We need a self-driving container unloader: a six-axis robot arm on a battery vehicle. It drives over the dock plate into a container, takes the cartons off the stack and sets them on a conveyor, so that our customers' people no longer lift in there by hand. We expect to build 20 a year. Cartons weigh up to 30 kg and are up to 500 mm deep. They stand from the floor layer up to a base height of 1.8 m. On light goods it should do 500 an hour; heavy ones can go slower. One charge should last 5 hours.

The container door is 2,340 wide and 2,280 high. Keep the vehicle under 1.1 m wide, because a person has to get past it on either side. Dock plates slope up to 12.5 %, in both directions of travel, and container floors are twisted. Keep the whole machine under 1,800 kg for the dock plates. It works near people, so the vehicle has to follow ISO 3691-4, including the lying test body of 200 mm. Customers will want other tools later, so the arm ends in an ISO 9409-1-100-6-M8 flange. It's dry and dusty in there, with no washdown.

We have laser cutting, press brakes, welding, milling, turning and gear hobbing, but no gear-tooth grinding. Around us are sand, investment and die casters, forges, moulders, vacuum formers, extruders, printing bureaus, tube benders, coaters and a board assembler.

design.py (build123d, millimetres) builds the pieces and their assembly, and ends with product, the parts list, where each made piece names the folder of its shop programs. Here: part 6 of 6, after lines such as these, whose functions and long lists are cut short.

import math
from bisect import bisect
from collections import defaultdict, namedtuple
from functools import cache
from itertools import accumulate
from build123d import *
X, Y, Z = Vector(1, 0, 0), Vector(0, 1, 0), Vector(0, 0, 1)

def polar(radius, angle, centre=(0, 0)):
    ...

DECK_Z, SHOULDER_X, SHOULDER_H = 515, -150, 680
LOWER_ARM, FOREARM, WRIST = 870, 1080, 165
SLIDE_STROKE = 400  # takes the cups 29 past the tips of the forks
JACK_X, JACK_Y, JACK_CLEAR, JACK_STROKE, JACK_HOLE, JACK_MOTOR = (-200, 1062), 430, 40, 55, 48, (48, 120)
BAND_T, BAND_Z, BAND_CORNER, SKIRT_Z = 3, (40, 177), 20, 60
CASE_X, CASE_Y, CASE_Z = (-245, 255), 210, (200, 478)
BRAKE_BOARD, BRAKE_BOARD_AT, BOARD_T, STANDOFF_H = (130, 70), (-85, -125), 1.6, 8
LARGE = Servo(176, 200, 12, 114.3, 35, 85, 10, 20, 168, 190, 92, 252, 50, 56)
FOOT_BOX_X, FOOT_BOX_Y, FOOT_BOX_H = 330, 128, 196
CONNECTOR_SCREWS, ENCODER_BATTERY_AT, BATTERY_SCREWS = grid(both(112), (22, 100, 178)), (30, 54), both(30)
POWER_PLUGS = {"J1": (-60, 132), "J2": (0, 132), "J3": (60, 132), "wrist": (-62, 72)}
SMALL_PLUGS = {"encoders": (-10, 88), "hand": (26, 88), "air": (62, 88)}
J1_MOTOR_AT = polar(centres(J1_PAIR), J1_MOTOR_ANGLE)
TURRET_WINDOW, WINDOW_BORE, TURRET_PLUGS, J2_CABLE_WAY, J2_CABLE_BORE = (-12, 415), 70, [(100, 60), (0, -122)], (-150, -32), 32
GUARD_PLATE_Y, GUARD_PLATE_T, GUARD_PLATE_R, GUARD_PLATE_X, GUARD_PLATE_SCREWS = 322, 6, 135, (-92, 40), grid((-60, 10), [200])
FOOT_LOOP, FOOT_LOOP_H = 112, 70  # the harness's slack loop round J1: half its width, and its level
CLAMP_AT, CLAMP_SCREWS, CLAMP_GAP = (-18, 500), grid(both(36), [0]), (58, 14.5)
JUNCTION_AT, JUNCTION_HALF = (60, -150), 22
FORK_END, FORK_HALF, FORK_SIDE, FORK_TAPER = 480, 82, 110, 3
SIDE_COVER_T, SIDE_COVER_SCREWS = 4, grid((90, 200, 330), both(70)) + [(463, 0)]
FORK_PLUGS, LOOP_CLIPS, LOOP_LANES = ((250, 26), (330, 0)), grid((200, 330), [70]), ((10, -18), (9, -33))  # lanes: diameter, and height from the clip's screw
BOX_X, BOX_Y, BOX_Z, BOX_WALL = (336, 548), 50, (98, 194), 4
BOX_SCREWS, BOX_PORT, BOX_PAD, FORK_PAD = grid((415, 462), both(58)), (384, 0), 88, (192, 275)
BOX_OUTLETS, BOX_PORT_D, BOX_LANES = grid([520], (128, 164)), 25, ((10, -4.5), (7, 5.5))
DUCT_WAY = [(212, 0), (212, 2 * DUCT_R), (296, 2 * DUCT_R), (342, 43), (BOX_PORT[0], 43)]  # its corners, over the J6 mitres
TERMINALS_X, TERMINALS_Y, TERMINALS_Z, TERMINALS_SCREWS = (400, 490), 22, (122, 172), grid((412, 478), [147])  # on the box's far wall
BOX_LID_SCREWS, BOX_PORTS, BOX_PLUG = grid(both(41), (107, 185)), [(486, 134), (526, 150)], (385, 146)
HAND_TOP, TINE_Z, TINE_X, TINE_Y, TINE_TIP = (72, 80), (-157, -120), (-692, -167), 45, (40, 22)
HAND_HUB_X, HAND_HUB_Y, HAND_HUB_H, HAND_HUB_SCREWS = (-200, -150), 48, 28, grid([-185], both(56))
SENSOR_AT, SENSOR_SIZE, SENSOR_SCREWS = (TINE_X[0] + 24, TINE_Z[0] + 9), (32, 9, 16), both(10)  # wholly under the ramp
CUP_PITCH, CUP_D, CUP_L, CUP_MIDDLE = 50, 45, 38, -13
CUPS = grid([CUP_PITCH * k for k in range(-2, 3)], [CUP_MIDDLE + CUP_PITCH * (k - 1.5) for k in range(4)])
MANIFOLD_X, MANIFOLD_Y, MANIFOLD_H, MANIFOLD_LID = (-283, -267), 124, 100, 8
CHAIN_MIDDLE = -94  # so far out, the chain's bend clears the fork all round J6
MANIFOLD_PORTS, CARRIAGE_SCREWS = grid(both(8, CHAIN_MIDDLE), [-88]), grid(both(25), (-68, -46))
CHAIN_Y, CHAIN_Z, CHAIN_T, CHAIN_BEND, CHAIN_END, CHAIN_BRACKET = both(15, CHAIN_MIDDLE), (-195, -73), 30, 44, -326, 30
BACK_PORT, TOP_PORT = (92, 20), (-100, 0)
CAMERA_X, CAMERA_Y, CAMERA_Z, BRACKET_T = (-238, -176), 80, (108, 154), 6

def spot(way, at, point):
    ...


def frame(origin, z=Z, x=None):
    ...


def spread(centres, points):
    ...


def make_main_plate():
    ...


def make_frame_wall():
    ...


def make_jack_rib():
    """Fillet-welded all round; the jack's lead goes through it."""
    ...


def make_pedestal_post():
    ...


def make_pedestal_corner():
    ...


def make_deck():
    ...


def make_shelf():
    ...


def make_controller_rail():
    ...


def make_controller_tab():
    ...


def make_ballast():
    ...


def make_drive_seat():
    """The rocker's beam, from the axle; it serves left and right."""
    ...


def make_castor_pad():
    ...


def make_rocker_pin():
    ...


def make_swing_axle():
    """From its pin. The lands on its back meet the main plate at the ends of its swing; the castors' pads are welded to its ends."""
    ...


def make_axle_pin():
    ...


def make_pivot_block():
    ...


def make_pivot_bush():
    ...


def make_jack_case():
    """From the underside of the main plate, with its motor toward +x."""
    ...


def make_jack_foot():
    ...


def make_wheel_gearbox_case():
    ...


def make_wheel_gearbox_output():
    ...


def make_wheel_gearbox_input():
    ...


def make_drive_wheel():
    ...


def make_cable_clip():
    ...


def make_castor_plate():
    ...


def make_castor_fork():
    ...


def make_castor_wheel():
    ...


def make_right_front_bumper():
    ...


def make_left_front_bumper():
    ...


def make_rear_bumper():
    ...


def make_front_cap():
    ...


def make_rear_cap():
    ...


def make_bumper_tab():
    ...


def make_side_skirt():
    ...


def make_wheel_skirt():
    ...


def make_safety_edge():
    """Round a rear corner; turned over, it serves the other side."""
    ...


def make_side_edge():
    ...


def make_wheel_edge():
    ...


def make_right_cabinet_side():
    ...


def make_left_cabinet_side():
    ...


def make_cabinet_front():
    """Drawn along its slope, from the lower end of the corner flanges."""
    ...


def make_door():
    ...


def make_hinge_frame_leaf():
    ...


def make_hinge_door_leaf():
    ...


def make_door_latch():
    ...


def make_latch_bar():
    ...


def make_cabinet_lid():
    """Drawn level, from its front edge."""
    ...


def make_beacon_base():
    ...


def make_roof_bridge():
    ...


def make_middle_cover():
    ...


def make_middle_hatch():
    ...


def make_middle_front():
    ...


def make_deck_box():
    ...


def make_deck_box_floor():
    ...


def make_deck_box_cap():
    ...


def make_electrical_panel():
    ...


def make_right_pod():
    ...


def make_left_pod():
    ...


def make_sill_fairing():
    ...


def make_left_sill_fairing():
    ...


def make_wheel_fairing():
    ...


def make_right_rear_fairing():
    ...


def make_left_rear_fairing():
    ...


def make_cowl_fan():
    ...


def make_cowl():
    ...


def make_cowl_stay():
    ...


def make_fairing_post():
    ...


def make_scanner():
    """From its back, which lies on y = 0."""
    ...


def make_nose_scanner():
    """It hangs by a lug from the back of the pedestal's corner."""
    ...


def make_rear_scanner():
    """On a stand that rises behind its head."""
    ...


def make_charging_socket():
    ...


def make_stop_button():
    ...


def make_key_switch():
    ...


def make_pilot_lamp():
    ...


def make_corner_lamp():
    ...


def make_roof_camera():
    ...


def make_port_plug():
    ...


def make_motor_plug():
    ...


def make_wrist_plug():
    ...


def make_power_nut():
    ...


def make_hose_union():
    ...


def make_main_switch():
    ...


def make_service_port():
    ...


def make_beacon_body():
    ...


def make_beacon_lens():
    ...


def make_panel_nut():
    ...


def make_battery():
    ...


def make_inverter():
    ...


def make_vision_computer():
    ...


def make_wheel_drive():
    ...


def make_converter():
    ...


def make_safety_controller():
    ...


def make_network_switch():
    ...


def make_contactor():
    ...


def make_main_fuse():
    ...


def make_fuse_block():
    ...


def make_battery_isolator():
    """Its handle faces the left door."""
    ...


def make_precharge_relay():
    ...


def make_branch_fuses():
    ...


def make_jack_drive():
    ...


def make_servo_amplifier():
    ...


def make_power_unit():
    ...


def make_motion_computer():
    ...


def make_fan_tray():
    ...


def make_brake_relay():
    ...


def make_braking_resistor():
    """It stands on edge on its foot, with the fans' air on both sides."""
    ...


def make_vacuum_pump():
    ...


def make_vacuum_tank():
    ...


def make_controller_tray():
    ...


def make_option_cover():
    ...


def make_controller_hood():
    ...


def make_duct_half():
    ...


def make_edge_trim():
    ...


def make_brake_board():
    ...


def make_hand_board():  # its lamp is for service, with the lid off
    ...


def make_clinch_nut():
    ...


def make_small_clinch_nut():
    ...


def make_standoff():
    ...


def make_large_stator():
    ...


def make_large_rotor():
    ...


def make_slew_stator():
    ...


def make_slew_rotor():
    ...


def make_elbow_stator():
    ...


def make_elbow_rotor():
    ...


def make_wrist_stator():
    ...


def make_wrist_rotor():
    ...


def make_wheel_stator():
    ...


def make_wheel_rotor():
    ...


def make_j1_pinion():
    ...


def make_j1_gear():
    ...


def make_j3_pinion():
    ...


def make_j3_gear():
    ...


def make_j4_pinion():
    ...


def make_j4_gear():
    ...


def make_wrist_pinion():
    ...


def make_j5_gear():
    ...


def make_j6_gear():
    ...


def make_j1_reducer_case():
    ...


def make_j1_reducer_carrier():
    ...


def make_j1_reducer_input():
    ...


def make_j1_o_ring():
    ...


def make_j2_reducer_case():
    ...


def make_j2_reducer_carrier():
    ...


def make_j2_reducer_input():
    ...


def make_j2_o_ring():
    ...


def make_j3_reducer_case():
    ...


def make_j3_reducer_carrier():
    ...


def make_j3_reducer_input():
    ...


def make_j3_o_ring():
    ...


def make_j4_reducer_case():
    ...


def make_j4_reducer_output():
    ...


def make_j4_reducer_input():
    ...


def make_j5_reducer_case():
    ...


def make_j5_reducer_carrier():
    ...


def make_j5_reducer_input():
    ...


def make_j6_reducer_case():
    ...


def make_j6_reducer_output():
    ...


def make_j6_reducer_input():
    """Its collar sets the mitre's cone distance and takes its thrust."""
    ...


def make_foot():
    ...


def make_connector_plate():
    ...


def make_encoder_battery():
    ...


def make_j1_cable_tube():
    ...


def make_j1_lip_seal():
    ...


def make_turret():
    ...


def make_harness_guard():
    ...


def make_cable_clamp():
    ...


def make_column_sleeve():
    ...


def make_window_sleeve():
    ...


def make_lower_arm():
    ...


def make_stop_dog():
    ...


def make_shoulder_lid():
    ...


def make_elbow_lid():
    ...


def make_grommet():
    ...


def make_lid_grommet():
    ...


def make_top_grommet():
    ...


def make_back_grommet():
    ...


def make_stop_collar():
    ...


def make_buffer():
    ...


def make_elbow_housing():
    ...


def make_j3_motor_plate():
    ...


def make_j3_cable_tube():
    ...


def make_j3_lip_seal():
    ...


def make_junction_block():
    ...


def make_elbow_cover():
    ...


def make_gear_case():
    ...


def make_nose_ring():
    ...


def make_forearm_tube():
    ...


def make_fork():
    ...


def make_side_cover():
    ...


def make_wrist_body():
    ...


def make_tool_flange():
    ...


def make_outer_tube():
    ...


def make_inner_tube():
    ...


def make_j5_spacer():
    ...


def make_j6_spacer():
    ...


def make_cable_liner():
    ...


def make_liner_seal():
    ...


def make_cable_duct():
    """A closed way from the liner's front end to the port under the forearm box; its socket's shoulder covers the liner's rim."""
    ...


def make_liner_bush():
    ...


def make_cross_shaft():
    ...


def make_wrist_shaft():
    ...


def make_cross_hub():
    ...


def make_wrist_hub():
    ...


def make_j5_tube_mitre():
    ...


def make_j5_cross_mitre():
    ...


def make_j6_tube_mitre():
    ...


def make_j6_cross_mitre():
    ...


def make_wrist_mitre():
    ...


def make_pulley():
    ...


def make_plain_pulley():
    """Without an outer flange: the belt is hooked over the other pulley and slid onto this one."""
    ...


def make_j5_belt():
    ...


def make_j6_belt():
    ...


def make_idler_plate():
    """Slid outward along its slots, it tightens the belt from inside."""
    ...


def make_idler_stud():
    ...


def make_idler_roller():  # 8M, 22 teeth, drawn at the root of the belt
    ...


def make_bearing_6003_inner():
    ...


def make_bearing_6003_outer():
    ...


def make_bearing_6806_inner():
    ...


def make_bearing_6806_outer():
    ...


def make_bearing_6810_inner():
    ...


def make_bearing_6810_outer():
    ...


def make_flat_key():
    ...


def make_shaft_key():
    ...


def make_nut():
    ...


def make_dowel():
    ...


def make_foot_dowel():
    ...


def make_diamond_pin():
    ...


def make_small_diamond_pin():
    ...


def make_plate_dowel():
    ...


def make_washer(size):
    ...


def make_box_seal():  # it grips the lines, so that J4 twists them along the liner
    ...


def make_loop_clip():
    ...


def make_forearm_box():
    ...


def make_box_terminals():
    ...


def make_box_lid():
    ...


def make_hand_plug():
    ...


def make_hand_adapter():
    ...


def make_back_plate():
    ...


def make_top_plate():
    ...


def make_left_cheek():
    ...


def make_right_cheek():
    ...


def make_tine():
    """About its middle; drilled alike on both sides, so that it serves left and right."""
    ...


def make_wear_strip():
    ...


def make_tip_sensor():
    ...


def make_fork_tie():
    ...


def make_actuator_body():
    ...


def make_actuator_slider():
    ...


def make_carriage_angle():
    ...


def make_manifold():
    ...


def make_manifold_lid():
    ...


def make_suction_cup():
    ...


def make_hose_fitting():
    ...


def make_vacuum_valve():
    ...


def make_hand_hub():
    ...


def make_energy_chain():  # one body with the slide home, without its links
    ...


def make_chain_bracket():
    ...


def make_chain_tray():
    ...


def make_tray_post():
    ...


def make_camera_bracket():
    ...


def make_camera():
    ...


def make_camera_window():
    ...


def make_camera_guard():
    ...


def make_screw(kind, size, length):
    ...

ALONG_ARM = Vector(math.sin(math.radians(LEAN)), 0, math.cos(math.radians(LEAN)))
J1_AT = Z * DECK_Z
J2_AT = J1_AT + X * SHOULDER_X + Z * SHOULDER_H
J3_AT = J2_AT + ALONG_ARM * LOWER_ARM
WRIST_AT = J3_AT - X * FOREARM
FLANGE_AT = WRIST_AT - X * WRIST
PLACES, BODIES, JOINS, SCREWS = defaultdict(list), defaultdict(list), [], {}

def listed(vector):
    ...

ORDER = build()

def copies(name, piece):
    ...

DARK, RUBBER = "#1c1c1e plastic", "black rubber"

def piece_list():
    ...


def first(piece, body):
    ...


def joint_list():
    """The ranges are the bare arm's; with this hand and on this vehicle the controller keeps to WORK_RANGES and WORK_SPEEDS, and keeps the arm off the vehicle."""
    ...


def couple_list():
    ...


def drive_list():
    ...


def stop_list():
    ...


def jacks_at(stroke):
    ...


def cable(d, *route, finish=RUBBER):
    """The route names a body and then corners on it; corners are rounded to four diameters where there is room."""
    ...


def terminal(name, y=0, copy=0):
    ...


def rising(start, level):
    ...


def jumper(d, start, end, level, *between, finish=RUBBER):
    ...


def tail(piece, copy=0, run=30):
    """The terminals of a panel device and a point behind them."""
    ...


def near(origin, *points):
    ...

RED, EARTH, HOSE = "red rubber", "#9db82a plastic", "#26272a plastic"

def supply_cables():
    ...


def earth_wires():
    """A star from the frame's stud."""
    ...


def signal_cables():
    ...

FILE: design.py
def controller_cables():
    board, computer = Vector(*BRAKE_BOARD_AT, CASE_Z[0] + STANDOFF_H + BOARD_T + 10), (lambda y: terminal("Motion computer", y))
    relay = lambda y: terminal("Brake relay", y)
    cables = [cable(9, tail("Main switch")[0] + Z * 6, (-165, 172, 450), (-165, -125, 450), *rising(terminal("Power unit", -15), 450)[::-1]), jumper(9, terminal("Power unit", 20), terminal("Servo amplifier", -60), 455),
              jumper(5, computer(0), terminal("Servo amplifier", 15), 440), jumper(5, computer(-50), terminal("Power unit", 5), 425), jumper(4, computer(-60), terminal("Fan tray"), 395),
              jumper(5, terminal("Power unit", -30), relay(0), 415), jumper(5, relay(-14), board + Vector(-52, -24), 300), jumper(5, terminal("Power unit", -5), relay(14), 415),
              cable(8, *rising(terminal("Braking resistor"), 330), (-5, 125, 330)), jumper(5, computer(-40), board + Vector(10, -26), 385),
              cable(6, board + Vector(0, 26), (board.X, board.Y + 26, 330), (-5, -30, 330))]
    for piece, k, start in (("Stop button", 0, terminal("Power unit", -36)), ("Key switch", 0, computer(-30)), ("Pilot lamp", 0, computer(-20)), ("Pilot lamp", 1, computer(-25)), ("Service port", 0, computer(-10))):
        end, behind = tail(piece, k, 25)
        cables.append(cable(4, *rising(start, 432), behind, end))
    plugs = POWER_PLUGS | SMALL_PLUGS

    def from_plug(name):
        y, h = plugs[name]
        return Vector(FOOT_BOX_X + BAND_T + (58 if name in POWER_PLUGS else 32), y, DECK_Z + h)

    for name, d, reach, lane, end in (("J1", 14, 490, -60, [(205, -35, 390)]), ("J2", 14, 490, -18, [(205, -5, 390)]), ("J3", 12, 490, 84, [(205, 90, 390)]), ("wrist", 14, 440, -84, [(205, -20, 362)]), ("encoders", 10, 440, 4, [(205, 25, 390)]),
                                      ("hand", 7, 425, -110, [(185, -110, 380)]), ("hand", 4, 445, 150, [(240, 150, 365), (-95, 150, 365), (-95, 135, 365)])):
        start, z = from_plug(name), end[0][2]
        cables.append(cable(d, start, (reach, start.Y, start.Z), (reach, lane, 500), (361, lane, 500), (361, lane, z), (300, end[0][1], z), *end))
    link, air = from_plug("hand"), from_plug("air")
    return cables + [cable(6, link, (470, link.Y, link.Z), (560, 120, 680), (605, 120, 785), (860, 137, 785), *rising(terminal("Network switch", 7), 785)[::-1]),
                     cable(10, air, (445, air.Y, air.Z), (555, 100, 620), (1020, 100, 620), (1080, 168, 680), (1150, 168, 680), (1150, 168, 590), finish=HOSE),
                     cable(12, (1150, 12, 430), (1150, 12, 490), (1150, 88, 490), finish=HOSE)]


def arm_cables():
    """From the plugs in the foot, up through J1, to the motors of the turret and through the lower arm to the elbow.
    In the arm each line is a braid of loose single cores of 4 at most, so that a bend of 3 to 4 times the line is 10 times the core.
    The free lengths keep the twist near 180 degrees a metre: 1.1 m for J1 with the loop in the foot, 1.5 m for J2 and J3 from the guard's clamp to the elbow, 0.8 m for J4 in the liner."""
    def from_foot(plug, angle, radius=16):
        a, b = polar(radius, angle)
        (y, h), reach, level = (POWER_PLUGS | SMALL_PLUGS)[plug], FOOT_LOOP + b, FOOT_LOOP_H - a
        loop = [(FOOT_BOX_X - 27, y, h), (255, y, h), (150, b - 50, level), (60, -reach, level), (-reach, -reach, level), (-reach, b, level), (a, b, level)]
        return [*near(J1_AT, *loop), "turret", J1_AT + Vector(a, b, TURRET_WINDOW[1] - b)], a, TURRET_WINDOW[1] - b

    cables, (x, y) = [], J1_MOTOR_AT
    for d, plug, angle, end in ((14, "J1", 0, [(245, 130, 415), (245, 130, 535), (245, y + LARGE.box, 535)]), (6, "encoders", 42, [(190, 130, 402), (190, 60, 635), (190, y + 15, 635)])):
        start, a, h = from_foot(plug, angle)
        cables.append(cable(d, *start, *near(J1_AT, (TURRET_WINDOW[0] + a - 6, 130, h), *end)))
    for d, plug, angle, shift, end in ((14, "J2", 180, (-3, 5), [(-156, -140, 580), (-263, -140, 580), (-263, -140, SHOULDER_H - LARGE.box)]), (6, "encoders", 222, (8, 0), [(-143, -245, 574), (-205, -245, 600), (-205, -245, 665)])):
        start, a, h = from_foot(plug, angle)
        (x, y), = spread([J2_CABLE_WAY], [shift])
        cables.append(cable(d, *start, *near(J1_AT, (x, y, h + 30), (x, y, 580), *end)))
    arm, (x, z), (air, lead), (outlet, low) = frame(J2_AT, Y, ALONG_ARM), JUNCTION_AT, (-3.8, 5.2), BOX_OUTLETS[0]
    (_, air_port), (_, lead_port), port, face = *BOX_LANES, BOX_PORT[0], -10
    hose = [*near(J3_AT, (-10, air, -3), (-110, air, 0)), "forearm", *near(WRIST_AT, *((p, air, q) for p, q in DUCT_WAY), (port, air_port, low), (outlet, -12, low), (outlet, BOX_Y - 30, low))]
    hybrid = [*near(J3_AT, (-7, lead, 6), (-110, lead, 0)), "forearm", *near(WRIST_AT, *((p, lead, q) for p, q in DUCT_WAY), (port, lead_port, 142), (445, -14, 142), (445, TERMINALS_Y, 142))]
    lines = ((14, "wrist", 0, 0, 4, 0, near(J3_AT, (6, 25, 9), (58, -45, 6), (58, -125, -70), (58, -105, z), (58, face, z))),
             (12, "J3", 124, 16, -10, 80, near(J3_AT, (10, 25, -5), (58, -35, -10), (58, -70, -70), (58, -84, -145), (135, -84, -145), (135, -84, -87))),
             (9, "encoders", 262, 16, 16, 150, near(J3_AT, (-1, 20, -11), (58, -5, -11), (58, 10, z + JUNCTION_HALF))),
             (7, "hand", 310, 16, 24.5, 285, hybrid), (10, "air", 78, 16, -22, 212, hose))
    for d, plug, angle, radius, t, turn, end in lines:
        (start, a, h), (u, v), lane = from_foot(plug, angle, radius), polar(11, turn), GUARD_PLATE_Y - CLAMP_GAP[1] / 2
        inside = [(arm * Pos(*p)).position for p in ((u, v, lane), (u, v, 197), (380, v, 205 + u), (LOWER_ARM + u, v, 225 + u))]
        bow = near(J1_AT, (TURRET_WINDOW[0] + a, 130, h), (CLAMP_AT[0] + t, lane, h), (CLAMP_AT[0] + t, lane, inside[0].Z - DECK_Z))
        cables.append(cable(d, *start, *bow, "lower arm", *inside, "elbow", *end, finish=HOSE if plug == "air" else RUBBER))
    for d, shift, row, end in ((5, 17, -11, [(80, -141, -140), (135, -141, -110), (135, -141, -53)]),
                               (7, -15, 11, [(44, -118, -130), (-15, -118, -120), (-15, -118, -68)]), (5, -17, -11, [(52, -118, -140), (32, -118, -80), (32, -118, -46)]),
                               (7, 0, 11, [(45, -72, -100), (1, -73, -82)]), (5, -6, -11, [(62, -85, -130), (32, -85, -68), (32, -60, -68)]),
                               (7, 15, 11, [(56, -80, -120), (58, -80, 80), (1, -73, 82)]), (5, 6, -11, [(60, -95, -130), (62, -100, 68), (32, -95, 68), (32, -60, 68)])):
        cables.append(cable(d, "elbow", *near(J3_AT, (x + shift, face, z + row), (x + shift, -34, z + row), *end)))
    (y, h), (_, level) = SMALL_PLUGS["encoders"], ENCODER_BATTERY_AT
    return cables + [cable(3, *near(J1_AT, (FOOT_BOX_X - 26, y + 6, level), (280, y + 6, level), (280, y + 6, h), (FOOT_BOX_X - 27, y + 6, h)))]

def hand_cables():
    (x, low), (_, high) = BOX_OUTLETS
    cables = [cable(7, "forearm", *near(WRIST_AT, (465, TERMINALS_Y, high), (465, -12, high), (x, -12, high), (x, BOX_Y - 30, high))),
              cable(5, "forearm", *near(WRIST_AT, (BOX_X[0] + 18, 10, 165), (378, 10, 165), (378, 34, 135), (TERMINALS_X[0], 34, 135)))]
    for y, turn, lane in ((4, 368, 38), (-18, 373, 30)):  # the board's inputs and its supply
        cables.append(cable(3, "forearm", *near(WRIST_AT, (BOX_X[0] + 18, y, 126), (turn, y, 126), (turn, lane, 126), (TERMINALS_X[0], lane, 126))))
    for (port_x, port_z), start in zip((BOX_PLUG, *BOX_PORTS), ((410, 160), (484, 144), (484, 153))):
        cables.append(cable(4, "forearm", *near(WRIST_AT, (start[0], TERMINALS_Y, start[1]), (start[0], 8, start[1]), (port_x, -6, port_z), (port_x, 30 - BOX_Y, port_z))))
    # The loop to the hand is 730 long, enough to wind round the wrist within WORK_RANGES
    back, middle, clipped = HAND_HUB_X[1], HAND_TOP[0] - HAND_HUB_H / 2, FORK_SIDE + SIDE_COVER_T + 8
    ends = ([(-78, BACK_PORT[0] - 2, 15)], [(-45, BACK_PORT[0] + 2, 25), (-78, 108, 25), (-165, 108, middle), (-165, HAND_HUB_Y, middle)])
    for (d, lane), z, y, drop, end, finish in zip(LOOP_LANES, (low, high), (clipped, 134), (15, 25), ends, (HOSE, RUBBER)):
        level = LOOP_CLIPS[0][1] + lane
        cables.append(cable(d, "forearm", *near(WRIST_AT, (x, BOX_Y + 32, z), (x, y, z), (x, y, level), (400, clipped, level), (160, clipped, level), (110, 330, drop), (-20, 350, drop)), "hand",
                            *near(FLANGE_AT, (70, BACK_PORT[0], drop), *end), finish=finish))
    cables += [cable(8, "hand", *near(FLANGE_AT, (-100, 55, 24), (-100, -55, 24)), finish=HOSE),
               cable(6, "hand", *near(FLANGE_AT, (back, 0, middle - 4), (TOP_PORT[0], 0, middle - 4), (TOP_PORT[0], 0, 130), (CAMERA_X[1], 0, 130))),
               cable(7, "hand", *near(FLANGE_AT, (back, 16, middle - 4), (-80, 16, middle - 4), (-80, 16, 3)))]
    for s, (y, z), lane in zip((1, -1), MANIFOLD_PORTS[::-1], (-39, -30)):
        cables += [cable(4, "hand", *near(FLANGE_AT, (back, s * 34, middle - 4), (-100, s * 34, middle - 4), (-100, s * 55, middle - 4))),
                   cable(3, "hand", *near(FLANGE_AT, (SENSOR_AT[0] + SENSOR_SIZE[0] / 2, s * 40, SENSOR_AT[1]), (back - 10, s * 40, SENSOR_AT[1]), (back - 10, s * 40, HAND_TOP[0] - HAND_HUB_H)))]
        valve = [(-110, 75, 10), (-110, 75, -175), (-150, 10, -186)] if s < 0 else [(-110, -75, 10), (-110, -75, -20), (-110, -56, -70), (-110, -56, -182)]
        inside = CHAIN_MIDDLE + 4.2 * s
        run = [(-250, lane, -182), (4 * s - 396, lane, -182), (4 * s - 396, inside, -180), (CHAIN_BEND + 46, inside, -180), (CHAIN_BEND + 46, inside, z), (-205, inside, z)]
        cables.append(cable(8, "hand", *near(FLANGE_AT, *valve, *run), "carriage", *near(FLANGE_AT, (-232, y, z), (MANIFOLD_X[1] + MANIFOLD_LID + 16, y, z)), finish=HOSE))
    return cables


if __name__ == "__main__":
    assembly = Compound(children=[
        *copies("Main plate", make_main_plate()),  # Main plate
        *copies("Jack rib", make_jack_rib()),  # Jack rib
        *copies("Controller rail", make_controller_rail()),  # Controller rail
        *copies("Frame wall", make_frame_wall()),  # Frame wall
        *copies("Pedestal post", make_pedestal_post()),  # Pedestal post
        *copies("Pedestal corner", make_pedestal_corner()),  # Pedestal corner
        *copies("Shelf", make_shelf()),  # Shelf
        *copies("Deck", make_deck()),  # Deck
        *copies("Cowl stay", make_cowl_stay()),  # Cowl stay
        *copies("Foot dowel", make_foot_dowel()),  # Foot dowel
        *copies("Diamond pin", make_diamond_pin()),  # Diamond pin
        *copies("Swing axle", make_swing_axle()),  # Swing axle
        *copies("Axle pin", make_axle_pin()),  # Axle pin
        *copies("Cable clip", make_cable_clip()),  # Cable clip
        *copies("Ballast", make_ballast()),  # Ballast
        *copies("Castor plate", make_castor_plate()),  # Castor plate
        *copies("Castor fork", make_castor_fork()),  # Castor fork
        *copies("Castor wheel", make_castor_wheel()),  # Castor wheel
        *copies("Drive seat", make_drive_seat()),  # Drive seat
        *copies("Castor pad", make_castor_pad()),  # Castor pad
        *copies("Rocker pin", make_rocker_pin()),  # Rocker pin
        *copies("Wheel gearbox case", make_wheel_gearbox_case()),  # Wheel gearbox case
        *copies("Wheel gearbox output", make_wheel_gearbox_output()),  # Wheel gearbox output
        *copies("Wheel gearbox input", make_wheel_gearbox_input()),  # Wheel gearbox input
        *copies("Wheel stator", make_wheel_stator()),  # Wheel stator
        *copies("Wheel rotor", make_wheel_rotor()),  # Wheel rotor
        *copies("Drive wheel", make_drive_wheel()),  # Drive wheel
        *copies("Pivot block", make_pivot_block()),  # Pivot block
        *copies("Pivot bush", make_pivot_bush()),  # Pivot bush
        *copies("Jack case", make_jack_case()),  # Jack case
        *copies("Jack foot", make_jack_foot()),  # Jack foot
        *copies("Right front bumper", make_right_front_bumper()),  # Right front bumper
        *copies("Front cap", make_front_cap()),  # Front cap
        *copies("Bumper tab", make_bumper_tab()),  # Bumper tab
        *copies("Rear bumper", make_rear_bumper()),  # Rear bumper
        *copies("Rear cap", make_rear_cap()),  # Rear cap
        *copies("Side skirt", make_side_skirt()),  # Side skirt
        *copies("Wheel skirt", make_wheel_skirt()),  # Wheel skirt
        *copies("Left front bumper", make_left_front_bumper()),  # Left front bumper
        *copies("Safety edge", make_safety_edge()),  # Safety edge
        *copies("Side edge", make_side_edge()),  # Side edge
        *copies("Wheel edge", make_wheel_edge()),  # Wheel edge
        *copies("Scanner", make_scanner()),  # Scanner
        *copies("Charging socket", make_charging_socket()),  # Charging socket
        *copies("Nose scanner", make_nose_scanner()),  # Nose scanner
        *copies("Rear scanner", make_rear_scanner()),  # Rear scanner
        *copies("Inverter", make_inverter()),  # Inverter
        *copies("Vacuum pump", make_vacuum_pump()),  # Vacuum pump
        *copies("Vacuum tank", make_vacuum_tank()),  # Vacuum tank
        *copies("Battery", make_battery()),  # Battery
        *copies("Electrical panel", make_electrical_panel()),  # Electrical panel
        *copies("Clinch nut", make_clinch_nut()),  # Clinch nut
        *copies("Vision computer", make_vision_computer()),  # Vision computer
        *copies("Wheel drive", make_wheel_drive()),  # Wheel drive
        *copies("Converter", make_converter()),  # Converter
        *copies("Safety controller", make_safety_controller()),  # Safety controller
        *copies("Network switch", make_network_switch()),  # Network switch
        *copies("Contactor", make_contactor()),  # Contactor
        *copies("Main fuse", make_main_fuse()),  # Main fuse
        *copies("Fuse block", make_fuse_block()),  # Fuse block
        *copies("Battery isolator", make_battery_isolator()),  # Battery isolator
        *copies("Precharge relay", make_precharge_relay()),  # Precharge relay
        *copies("Branch fuses", make_branch_fuses()),  # Branch fuses
        *copies("Jack drive", make_jack_drive()),  # Jack drive
        *copies("Controller tray", make_controller_tray()),  # Controller tray
        *copies("Duct half", make_duct_half()),  # Duct half
        *copies("Edge trim", make_edge_trim()),  # Edge trim
        *copies("Small clinch nut", make_small_clinch_nut()),  # Small clinch nut
        *copies("Standoff", make_standoff()),  # Standoff
        *copies("Brake board", make_brake_board()),  # Brake board
        *copies("Servo amplifier", make_servo_amplifier()),  # Servo amplifier
        *copies("Power unit", make_power_unit()),  # Power unit
        *copies("Motion computer", make_motion_computer()),  # Motion computer
        *copies("Fan tray", make_fan_tray()),  # Fan tray
        *copies("Brake relay", make_brake_relay()),  # Brake relay
        *copies("Braking resistor", make_braking_resistor()),  # Braking resistor
        *copies("Stop button", make_stop_button()),  # Stop button
        *copies("Panel nut", make_panel_nut()),  # Panel nut
        *copies("Key switch", make_key_switch()),  # Key switch
        *copies("Pilot lamp", make_pilot_lamp()),  # Pilot lamp
        *copies("Main switch", make_main_switch()),  # Main switch
        *copies("Service port", make_service_port()),  # Service port
        *copies("Option cover", make_option_cover()),  # Option cover
        *copies("Controller hood", make_controller_hood()),  # Controller hood
        *copies("Controller tab", make_controller_tab()),  # Controller tab
        *copies("Middle cover", make_middle_cover()),  # Middle cover
        *copies("Middle front", make_middle_front()),  # Middle front
        *copies("Lid grommet", make_lid_grommet()),  # Lid grommet
        *copies("Cabinet front", make_cabinet_front()),  # Cabinet front
        *copies("Right cabinet side", make_right_cabinet_side()),  # Right cabinet side
        *copies("Door", make_door()),  # Door
        *copies("Hinge frame leaf", make_hinge_frame_leaf()),  # Hinge frame leaf
        *copies("Hinge door leaf", make_hinge_door_leaf()),  # Hinge door leaf
        *copies("Door latch", make_door_latch()),  # Door latch
        *copies("Latch bar", make_latch_bar()),  # Latch bar
        *copies("Left cabinet side", make_left_cabinet_side()),  # Left cabinet side
        *copies("Cabinet lid", make_cabinet_lid()),  # Cabinet lid
        *copies("Beacon base", make_beacon_base()),  # Beacon base
        *copies("Beacon body", make_beacon_body()),  # Beacon body
        *copies("Beacon lens", make_beacon_lens()),  # Beacon lens
        *copies("Roof bridge", make_roof_bridge()),  # Roof bridge
        *copies("Roof camera", make_roof_camera()),  # Roof camera
        *copies("Turret", make_turret()),  # Turret
        *copies("J1 lip seal", make_j1_lip_seal()),  # J1 lip seal
        *copies("Window sleeve", make_window_sleeve()),  # Window sleeve
        *copies("Column sleeve", make_column_sleeve()),  # Column sleeve
        *copies("J1 reducer case", make_j1_reducer_case()),  # J1 reducer case
        *copies("J1 reducer carrier", make_j1_reducer_carrier()),  # J1 reducer carrier
        *copies("J1 reducer input", make_j1_reducer_input()),  # J1 reducer input
        *copies("J1 O-ring", make_j1_o_ring()),  # J1 O-ring
        *copies("J1 gear", make_j1_gear()),  # J1 gear
        *copies("Large stator", make_large_stator()),  # Large stator
        *copies("Large rotor", make_large_rotor()),  # Large rotor
        *copies("Slew stator", make_slew_stator()),  # Slew stator
        *copies("Slew rotor", make_slew_rotor()),  # Slew rotor
        *copies("J1 pinion", make_j1_pinion()),  # J1 pinion
        *copies("Foot", make_foot()),  # Foot
        *copies("Connector plate", make_connector_plate()),  # Connector plate
        *copies("Motor plug", make_motor_plug()),  # Motor plug
        *copies("Power nut", make_power_nut()),  # Power nut
        *copies("Wrist plug", make_wrist_plug()),  # Wrist plug
        *copies("Port plug", make_port_plug()),  # Port plug
        *copies("Hose union", make_hose_union()),  # Hose union
        *copies("Encoder battery", make_encoder_battery()),  # Encoder battery
        *copies("J1 cable tube", make_j1_cable_tube()),  # J1 cable tube
        *copies("J2 reducer case", make_j2_reducer_case()),  # J2 reducer case
        *copies("J2 reducer carrier", make_j2_reducer_carrier()),  # J2 reducer carrier
        *copies("J2 reducer input", make_j2_reducer_input()),  # J2 reducer input
        *copies("J2 O-ring", make_j2_o_ring()),  # J2 O-ring
        *copies("Lower arm", make_lower_arm()),  # Lower arm
        *copies("Stop dog", make_stop_dog()),  # Stop dog
        *copies("Buffer", make_buffer()),  # Buffer
        *copies("Elbow housing", make_elbow_housing()),  # Elbow housing
        *copies("J3 reducer case", make_j3_reducer_case()),  # J3 reducer case
        *copies("J3 reducer carrier", make_j3_reducer_carrier()),  # J3 reducer carrier
        *copies("J3 reducer input", make_j3_reducer_input()),  # J3 reducer input
        *copies("J3 lip seal", make_j3_lip_seal()),  # J3 lip seal
        *copies("J3 O-ring", make_j3_o_ring()),  # J3 O-ring
        *copies("J3 gear", make_j3_gear()),  # J3 gear
        *copies("J3 motor plate", make_j3_motor_plate()),  # J3 motor plate
        *copies("Plate dowel", make_plate_dowel()),  # Plate dowel
        *copies("J3 cable tube", make_j3_cable_tube()),  # J3 cable tube
        *copies("Elbow stator", make_elbow_stator()),  # Elbow stator
        *copies("Elbow rotor", make_elbow_rotor()),  # Elbow rotor
        *copies("J3 pinion", make_j3_pinion()),  # J3 pinion
        *copies("Junction block", make_junction_block()),  # Junction block
        *copies("Dowel", make_dowel()),  # Dowel
        *copies("Small diamond pin", make_small_diamond_pin()),  # Small diamond pin
        *copies("Forearm tube", make_forearm_tube()),  # Forearm tube
        *copies("Bearing 6810 outer", make_bearing_6810_outer()),  # Bearing 6810 outer
        *copies("Bearing 6810 inner", make_bearing_6810_inner()),  # Bearing 6810 inner
        *copies("Outer tube", make_outer_tube()),  # Outer tube
        *copies("Bearing 6806 outer", make_bearing_6806_outer()),  # Bearing 6806 outer
        *copies("Bearing 6806 inner", make_bearing_6806_inner()),  # Bearing 6806 inner
        *copies("Inner tube", make_inner_tube()),  # Inner tube
        *copies("Liner bush", make_liner_bush()),  # Liner bush
        *copies("J5 spacer", make_j5_spacer()),  # J5 spacer
        *copies("Flat key", make_flat_key()),  # Flat key
        *copies("J5 tube mitre", make_j5_tube_mitre()),  # J5 tube mitre
        *copies("J6 spacer", make_j6_spacer()),  # J6 spacer
        *copies("J6 tube mitre", make_j6_tube_mitre()),  # J6 tube mitre
        *copies("J4 reducer case", make_j4_reducer_case()),  # J4 reducer case
        *copies("J4 reducer output", make_j4_reducer_output()),  # J4 reducer output
        *copies("J4 reducer input", make_j4_reducer_input()),  # J4 reducer input
        *copies("Nose ring", make_nose_ring()),  # Nose ring
        *copies("J4 gear", make_j4_gear()),  # J4 gear
        *copies("J5 gear", make_j5_gear()),  # J5 gear
        *copies("J6 gear", make_j6_gear()),  # J6 gear
        *copies("Gear case", make_gear_case()),  # Gear case
        *copies("Stop collar", make_stop_collar()),  # Stop collar
        *copies("Cable liner", make_cable_liner()),  # Cable liner
        *copies("Liner seal", make_liner_seal()),  # Liner seal
        *copies("Cable duct", make_cable_duct()),  # Cable duct
        *copies("Wrist stator", make_wrist_stator()),  # Wrist stator
        *copies("Wrist rotor", make_wrist_rotor()),  # Wrist rotor
        *copies("J4 pinion", make_j4_pinion()),  # J4 pinion
        *copies("Wrist pinion", make_wrist_pinion()),  # Wrist pinion
        *copies("Elbow cover", make_elbow_cover()),  # Elbow cover
        *copies("Shoulder lid", make_shoulder_lid()),  # Shoulder lid
        *copies("Grommet", make_grommet()),  # Grommet
        *copies("Elbow lid", make_elbow_lid()),  # Elbow lid
        *copies("Harness guard", make_harness_guard()),  # Harness guard
        *copies("Cable clamp", make_cable_clamp()),  # Cable clamp
        *copies("Fork", make_fork()),  # Fork
        *copies("Box seal", make_box_seal()),  # Box seal
        *copies("Cross hub", make_cross_hub()),  # Cross hub
        *copies("Bearing 6003 outer", make_bearing_6003_outer()),  # Bearing 6003 outer
        *copies("Bearing 6003 inner", make_bearing_6003_inner()),  # Bearing 6003 inner
        *copies("Cross shaft", make_cross_shaft()),  # Cross shaft
        *copies("Shaft key", make_shaft_key()),  # Shaft key
        *copies("J5 cross mitre", make_j5_cross_mitre()),  # J5 cross mitre
        *copies("Pulley", make_pulley()),  # Pulley
        *copies("J6 cross mitre", make_j6_cross_mitre()),  # J6 cross mitre
        *copies("Wrist body", make_wrist_body()),  # Wrist body
        *copies("J6 reducer case", make_j6_reducer_case()),  # J6 reducer case
        *copies("J6 reducer output", make_j6_reducer_output()),  # J6 reducer output
        *copies("J6 reducer input", make_j6_reducer_input()),  # J6 reducer input
        *copies("Wrist mitre", make_wrist_mitre()),  # Wrist mitre
        *copies("Tool flange", make_tool_flange()),  # Tool flange
        *copies("J5 reducer case", make_j5_reducer_case()),  # J5 reducer case
        *copies("J5 reducer carrier", make_j5_reducer_carrier()),  # J5 reducer carrier
        *copies("J5 reducer input", make_j5_reducer_input()),  # J5 reducer input
        *copies("Plain pulley", make_plain_pulley()),  # Plain pulley
        *copies("Wrist hub", make_wrist_hub()),  # Wrist hub
        *copies("Wrist shaft", make_wrist_shaft()),  # Wrist shaft
        *copies("J5 belt", make_j5_belt()),  # J5 belt
        *copies("Idler plate", make_idler_plate()),  # Idler plate
        *copies("Idler stud", make_idler_stud()),  # Idler stud
        *copies("Idler roller", make_idler_roller()),  # Idler roller
        *copies("Side cover", make_side_cover()),  # Side cover
        *copies("J6 belt", make_j6_belt()),  # J6 belt
        *copies("Loop clip", make_loop_clip()),  # Loop clip
        *copies("Forearm box", make_forearm_box()),  # Forearm box
        *copies("Box terminals", make_box_terminals()),  # Box terminals
        *copies("Hand plug", make_hand_plug()),  # Hand plug
        *copies("Box lid", make_box_lid()),  # Box lid
        *copies("Hand board", make_hand_board()),  # Hand board
        *copies("Middle hatch", make_middle_hatch()),  # Middle hatch
        *copies("Cowl", make_cowl()),  # Cowl
        *copies("Cowl fan", make_cowl_fan()),  # Cowl fan
        *copies("Fairing post", make_fairing_post()),  # Fairing post
        *copies("Right pod", make_right_pod()),  # Right pod
        *copies("Corner lamp", make_corner_lamp()),  # Corner lamp
        *copies("Sill fairing", make_sill_fairing()),  # Sill fairing
        *copies("Left sill fairing", make_left_sill_fairing()),  # Left sill fairing
        *copies("Wheel fairing", make_wheel_fairing()),  # Wheel fairing
        *copies("Right rear fairing", make_right_rear_fairing()),  # Right rear fairing
        *copies("Left pod", make_left_pod()),  # Left pod
        *copies("Left rear fairing", make_left_rear_fairing()),  # Left rear fairing
        *copies("Deck box", make_deck_box()),  # Deck box
        *copies("Deck box floor", make_deck_box_floor()),  # Deck box floor
        *copies("Deck box cap", make_deck_box_cap()),  # Deck box cap
        *copies("Hand adapter", make_hand_adapter()),  # Hand adapter
        *copies("Back plate", make_back_plate()),  # Back plate
        *copies("Back grommet", make_back_grommet()),  # Back grommet
        *copies("Actuator body", make_actuator_body()),  # Actuator body
        *copies("Actuator slider", make_actuator_slider()),  # Actuator slider
        *copies("Fork tie", make_fork_tie()),  # Fork tie
        *copies("Tine", make_tine()),  # Tine
        *copies("Wear strip", make_wear_strip()),  # Wear strip
        *copies("Tip sensor", make_tip_sensor()),  # Tip sensor
        *copies("Manifold", make_manifold()),  # Manifold
        *copies("Suction cup", make_suction_cup()),  # Suction cup
        *copies("Manifold lid", make_manifold_lid()),  # Manifold lid
        *copies("Hose fitting", make_hose_fitting()),  # Hose fitting
        *copies("Carriage angle", make_carriage_angle()),  # Carriage angle
        *copies("Chain tray", make_chain_tray()),  # Chain tray
        *copies("Energy chain", make_energy_chain()),  # Energy chain
        *copies("Chain bracket", make_chain_bracket()),  # Chain bracket
        *copies("Nut", make_nut()),  # Nut
        *copies("Tray post", make_tray_post()),  # Tray post
        *copies("Top plate", make_top_plate()),  # Top plate
        *copies("Top grommet", make_top_grommet()),  # Top grommet
        *copies("Vacuum valve", make_vacuum_valve()),  # Vacuum valve
        *copies("Hand hub", make_hand_hub()),  # Hand hub
        *copies("Camera bracket", make_camera_bracket()),  # Camera bracket
        *copies("Camera guard", make_camera_guard()),  # Camera guard
        *copies("Camera", make_camera()),  # Camera
        *copies("Camera window", make_camera_window()),  # Camera window
        *copies("Right cheek", make_right_cheek()),  # Right cheek
        *copies("Left cheek", make_left_cheek()),  # Left cheek
        *copies("Washer M12", make_washer(12)),  # Washer M12
        *copies("Washer M16", make_washer(16)),  # Washer M16
        *copies("Button screw M3x6", make_screw("Button screw", 3, 6)),  # Button screw M3x6
        *copies("Button screw M4x8", make_screw("Button screw", 4, 8)),  # Button screw M4x8
        *copies("Button screw M4x10", make_screw("Button screw", 4, 10)),  # Button screw M4x10
        *copies("Button screw M5x12", make_screw("Button screw", 5, 12)),  # Button screw M5x12
        *copies("Button screw M5x16", make_screw("Button screw", 5, 16)),  # Button screw M5x16
        *copies("Button screw M6x12", make_screw("Button screw", 6, 12)),  # Button screw M6x12
        *copies("Screw M3x16", make_screw("Screw", 3, 16)),  # Screw M3x16
        *copies("Screw M4x10", make_screw("Screw", 4, 10)),  # Screw M4x10
        *copies("Screw M4x16", make_screw("Screw", 4, 16)),  # Screw M4x16
        *copies("Screw M4x25", make_screw("Screw", 4, 25)),  # Screw M4x25
        *copies("Screw M5x8", make_screw("Screw", 5, 8)),  # Screw M5x8
        *copies("Screw M5x10", make_screw("Screw", 5, 10)),  # Screw M5x10
        *copies("Screw M5x12", make_screw("Screw", 5, 12)),  # Screw M5x12
        *copies("Screw M5x16", make_screw("Screw", 5, 16)),  # Screw M5x16
        *copies("Screw M5x20", make_screw("Screw", 5, 20)),  # Screw M5x20
        *copies("Screw M5x30", make_screw("Screw", 5, 30)),  # Screw M5x30
        *copies("Screw M5x40", make_screw("Screw", 5, 40)),  # Screw M5x40
        *copies("Screw M5x50", make_screw("Screw", 5, 50)),  # Screw M5x50
        *copies("Screw M5x65", make_screw("Screw", 5, 65)),  # Screw M5x65
        *copies("Screw M6x12", make_screw("Screw", 6, 12)),  # Screw M6x12
        *copies("Screw M6x18", make_screw("Screw", 6, 18)),  # Screw M6x18
        *copies("Screw M6x20", make_screw("Screw", 6, 20)),  # Screw M6x20
        *copies("Screw M6x22", make_screw("Screw", 6, 22)),  # Screw M6x22
        *copies("Screw M6x25", make_screw("Screw", 6, 25)),  # Screw M6x25
        *copies("Screw M6x35", make_screw("Screw", 6, 35)),  # Screw M6x35
        *copies("Screw M6x50", make_screw("Screw", 6, 50)),  # Screw M6x50
        *copies("Screw M8x20", make_screw("Screw", 8, 20)),  # Screw M8x20
        *copies("Screw M8x30", make_screw("Screw", 8, 30)),  # Screw M8x30
        *copies("Screw M8x35", make_screw("Screw", 8, 35)),  # Screw M8x35
        *copies("Screw M8x50", make_screw("Screw", 8, 50)),  # Screw M8x50
        *copies("Screw M8x55", make_screw("Screw", 8, 55)),  # Screw M8x55
        *copies("Screw M10x25", make_screw("Screw", 10, 25)),  # Screw M10x25
        *copies("Screw M10x30", make_screw("Screw", 10, 30)),  # Screw M10x30
        *copies("Screw M10x35", make_screw("Screw", 10, 35)),  # Screw M10x35
        *copies("Screw M10x40", make_screw("Screw", 10, 40)),  # Screw M10x40
        *copies("Screw M10x90", make_screw("Screw", 10, 90)),  # Screw M10x90
        *copies("Screw M12x20", make_screw("Screw", 12, 20)),  # Screw M12x20
        *copies("Screw M12x35", make_screw("Screw", 12, 35)),  # Screw M12x35
        *copies("Screw M12x50", make_screw("Screw", 12, 50)),  # Screw M12x50
        *copies("Screw M12x60", make_screw("Screw", 12, 60)),  # Screw M12x60
        *copies("Screw M12x70", make_screw("Screw", 12, 70)),  # Screw M12x70
        *copies("Screw M16x55", make_screw("Screw", 16, 55)),  # Screw M16x55
        *copies("Screw M16x70", make_screw("Screw", 16, 70)),  # Screw M16x70
        *copies("Screw M16x100", make_screw("Screw", 16, 100)),  # Screw M16x100
        *copies("Set screw M5x6", make_screw("Set screw", 5, 6)),  # Set screw M5x6
        *copies("Set screw M5x8", make_screw("Set screw", 5, 8)),  # Set screw M5x8
        *copies("Set screw M6x10", make_screw("Set screw", 6, 10)),  # Set screw M6x10
        *copies("Set screw M8x10", make_screw("Set screw", 8, 10)),  # Set screw M8x10
        *copies("Set screw M10x10", make_screw("Set screw", 10, 10)),  # Set screw M10x10
        *copies("Sunk screw M4x10", make_screw("Sunk screw", 4, 10)),  # Sunk screw M4x10
        *copies("Sunk screw M4x12", make_screw("Sunk screw", 4, 12)),  # Sunk screw M4x12
        *copies("Sunk screw M4x16", make_screw("Sunk screw", 4, 16)),  # Sunk screw M4x16
        *copies("Sunk screw M6x20", make_screw("Sunk screw", 6, 20)),  # Sunk screw M6x20
        *copies("Sunk screw M6x25", make_screw("Sunk screw", 6, 25)),  # Sunk screw M6x25
        *copies("Tapping screw 3.5x13", make_screw("Tapping screw", 3.5, 13)),  # Tapping screw 3.5x13
        *copies("Tapping screw 3.5x19", make_screw("Tapping screw", 3.5, 19)),  # Tapping screw 3.5x19
    ])
    product = {
        "name": "Self-driving container unloading robot",
        "yearly": 20,
        "pieces": piece_list(),
        "bodies": {"chassis": [], **BODIES},
        "joins": JOINS,
        # Each pair is screwed together, its two dowel holes are reamed H7 through both pieces, and it is marked as a set.
        # For this the J3 motor plate is centred on the bare housing by a stepped mandrel in the seats of the reducer and the cable tube.
        "tolerances": {"together": [["Back plate", "Right cheek"], ["Back plate", "Left cheek"], ["Elbow housing", "J3 motor plate"]]},
        "joints": joint_list(),
        "couples": couple_list(),
        "drives": drive_list(),
        "stops": stop_list(),
        "rolls": {"along": [-1, 0, 0], "wheels": [[body, BODIES[body][-1] if "castor" in body else first("Drive wheel", body)] for body in ("right wheel", "left wheel", *(f"castor wheel {k}" for k in (1, 2, 3, 4)))]},
        "tools": [{"on": "Tine-1", "at": listed(FLANGE_AT + Vector(-430, 0, TINE_Z[1])), "payload_kg": 30}],

        # 48 V, 250 A: battery, main fuse, isolator, main contactor with its pre-charge relay, inverter. The isolator makes all else dead. Behind it the fuse block feeds the converter (20 A) and, through the second contactor, the charging socket (63 A);
        # behind the main contactor it feeds both wheel drives (40 A each, 80 A peak) and the jack drive (20 A), which has one cable to each jack's motor, brake and encoder.
        # 200 V three-phase, 22 A: inverter and its breakers; to the vacuum pump (4 A), and through the main switch and the power unit's two contactors to the servo amplifier; the controller plans its moves within 7.5 kVA. Inverter, controller, middle cover and foot are earthed to the frame's stud.
        # Motors, from the amplifier: J1 and J2 (28 A, 90 A peak; 4 mm2) and J3 (18 A, 90 A peak; 2.5 mm2) each have an M40 plug in the foot and a cable of their own; J4 to J6 (6 A, 30 A peak; 1.5 mm2) share the wrist plug and one cable to the elbow's junction block.
        # The inverter takes no power back: the amplifier's chopper sends what the arm returns to the braking resistor (19 A peak; 2.5 mm2), whose cut-out, on a second pair in that cable, trips the amplifier and the power unit's contactors.
        # Each wheel drive feeds its motor, brake and encoder through one cable.
        # Brakes, 24 V, 1.2 A each: power unit, brake relay, brake board, a pair in each motor cable. Encoders: amplifier, the foot's encoder plug, each motor's cap (J3 to J6 through the junction block), backed by the 3.6 V battery.
        # 24 V, 30 A: converter, branch fuses; to the vision computer with the roof camera (7.5 A), the network switch (2 A), the cowl's fan (2 A) and the safety controller (5 A), which reads the four safety scanners, the safety edge, the key switches and the cowl's stop button,
        # and drives the lamps, the beacon, the pre-charge relay and both contactors. It frees the arm only with the jacks down, and the wheels only with the jacks up and the arm drawn in.
        # Either stop button, a scanner, the edge or the amplifier's safety monitor stops all drives on a ramp (stop category 1, 0.7 s at most). Then two channels open the power unit's contactors,
        # which cut the amplifier's 200 V and the hand's 48 V, take the torque off the wheel, jack and slide drives, and let all brakes fall. Only the 24 V and the vacuum stay on.
        # Both channels go on from the power unit to the brake relay, which cuts the arm's brakes off the 24 V whatever the motion computer or the brake board does; its feedback contact lies in the contactors' reset loop.
        # The power unit's 24 V, 15 A feed the motion computer and the fans. Its 24 V, its 48 V, 10 A from behind the contactors, both safety channels, the motion computer's three outputs and a single Ethernet pair from the network switch
        # meet in the foot's hand plug, and go in one hybrid cable to the terminals in the forearm box. These feed the box's sockets and the hand board, which only switches the valves' coils (24 V, 2 A).
        # 48 V, 24 V, the safety channels, Ethernet and the coil lines go on from the terminals to the hand hub.
        # The hub feeds the valves, reads the tip sensors and vacuum switches, links the camera and the slide's drive by Ethernet to the vision and motion computers, and leads 48 V (8.3 A) and both safety channels through to that drive, which works its own brake.
        # Vacuum, -0.6 bar: pump, tank, the foot's union, hose 10 through the arm, two valves side by side that draw on or vent the cups, energy chain, manifold, cups.
        "cables": supply_cables() + earth_wires() + signal_cables() + controller_cables() + arm_cables() + hand_cables(),
        "carries": [{"on": ["Wear strip-1", "Wear strip-2"], "newtons": 300}],
        "order": ORDER,
        "show": [
            {"move": {"roll": 400}, "seconds": 1},
            {"move": jacks_at(JACK_CLEAR), "seconds": 0.5},
            {"move": {"J2": 45, "J3": 45}, "seconds": 1},
            {"move": {"slide": SLIDE_STROKE}, "seconds": 0.6},
            {"move": {"slide": 0}, "seconds": 0.6},
            {"move": {"J1": -90, "J2": 25, "J3": -10, "J4": 20, "J5": 35, "J6": -20}, "seconds": 1.6},
            {"move": {"slide": SLIDE_STROKE}, "seconds": 0.6},
            {"move": {"J1": 0, "J2": 0, "J3": 0, "J4": 0, "J5": 0, "J6": 0, "slide": 0}, "seconds": 1.6},
            {"move": jacks_at(0), "seconds": 0.5},
            {"move": {"roll": 0}, "seconds": 0.8},
        ],
        "spec": {"grams": 1600000, "volts": 48, "run_hours": 5,  # estimates: 555 kg of arm on a vehicle of about a tonne; 14 kWh at 2.5 kW
                 "flows": [{"of": "air", "bar": 0.6, "bore": 4, "in": listed(FLANGE_AT + spot(X, MANIFOLD_X[0] - CUP_L + 3, CUPS[-1])),
                            "out": listed(FLANGE_AT + spot(X, MANIFOLD_X[1] + MANIFOLD_LID + 14, MANIFOLD_PORTS[0]))}]},  # below the air outside; from the farthest cup to a hose
    }
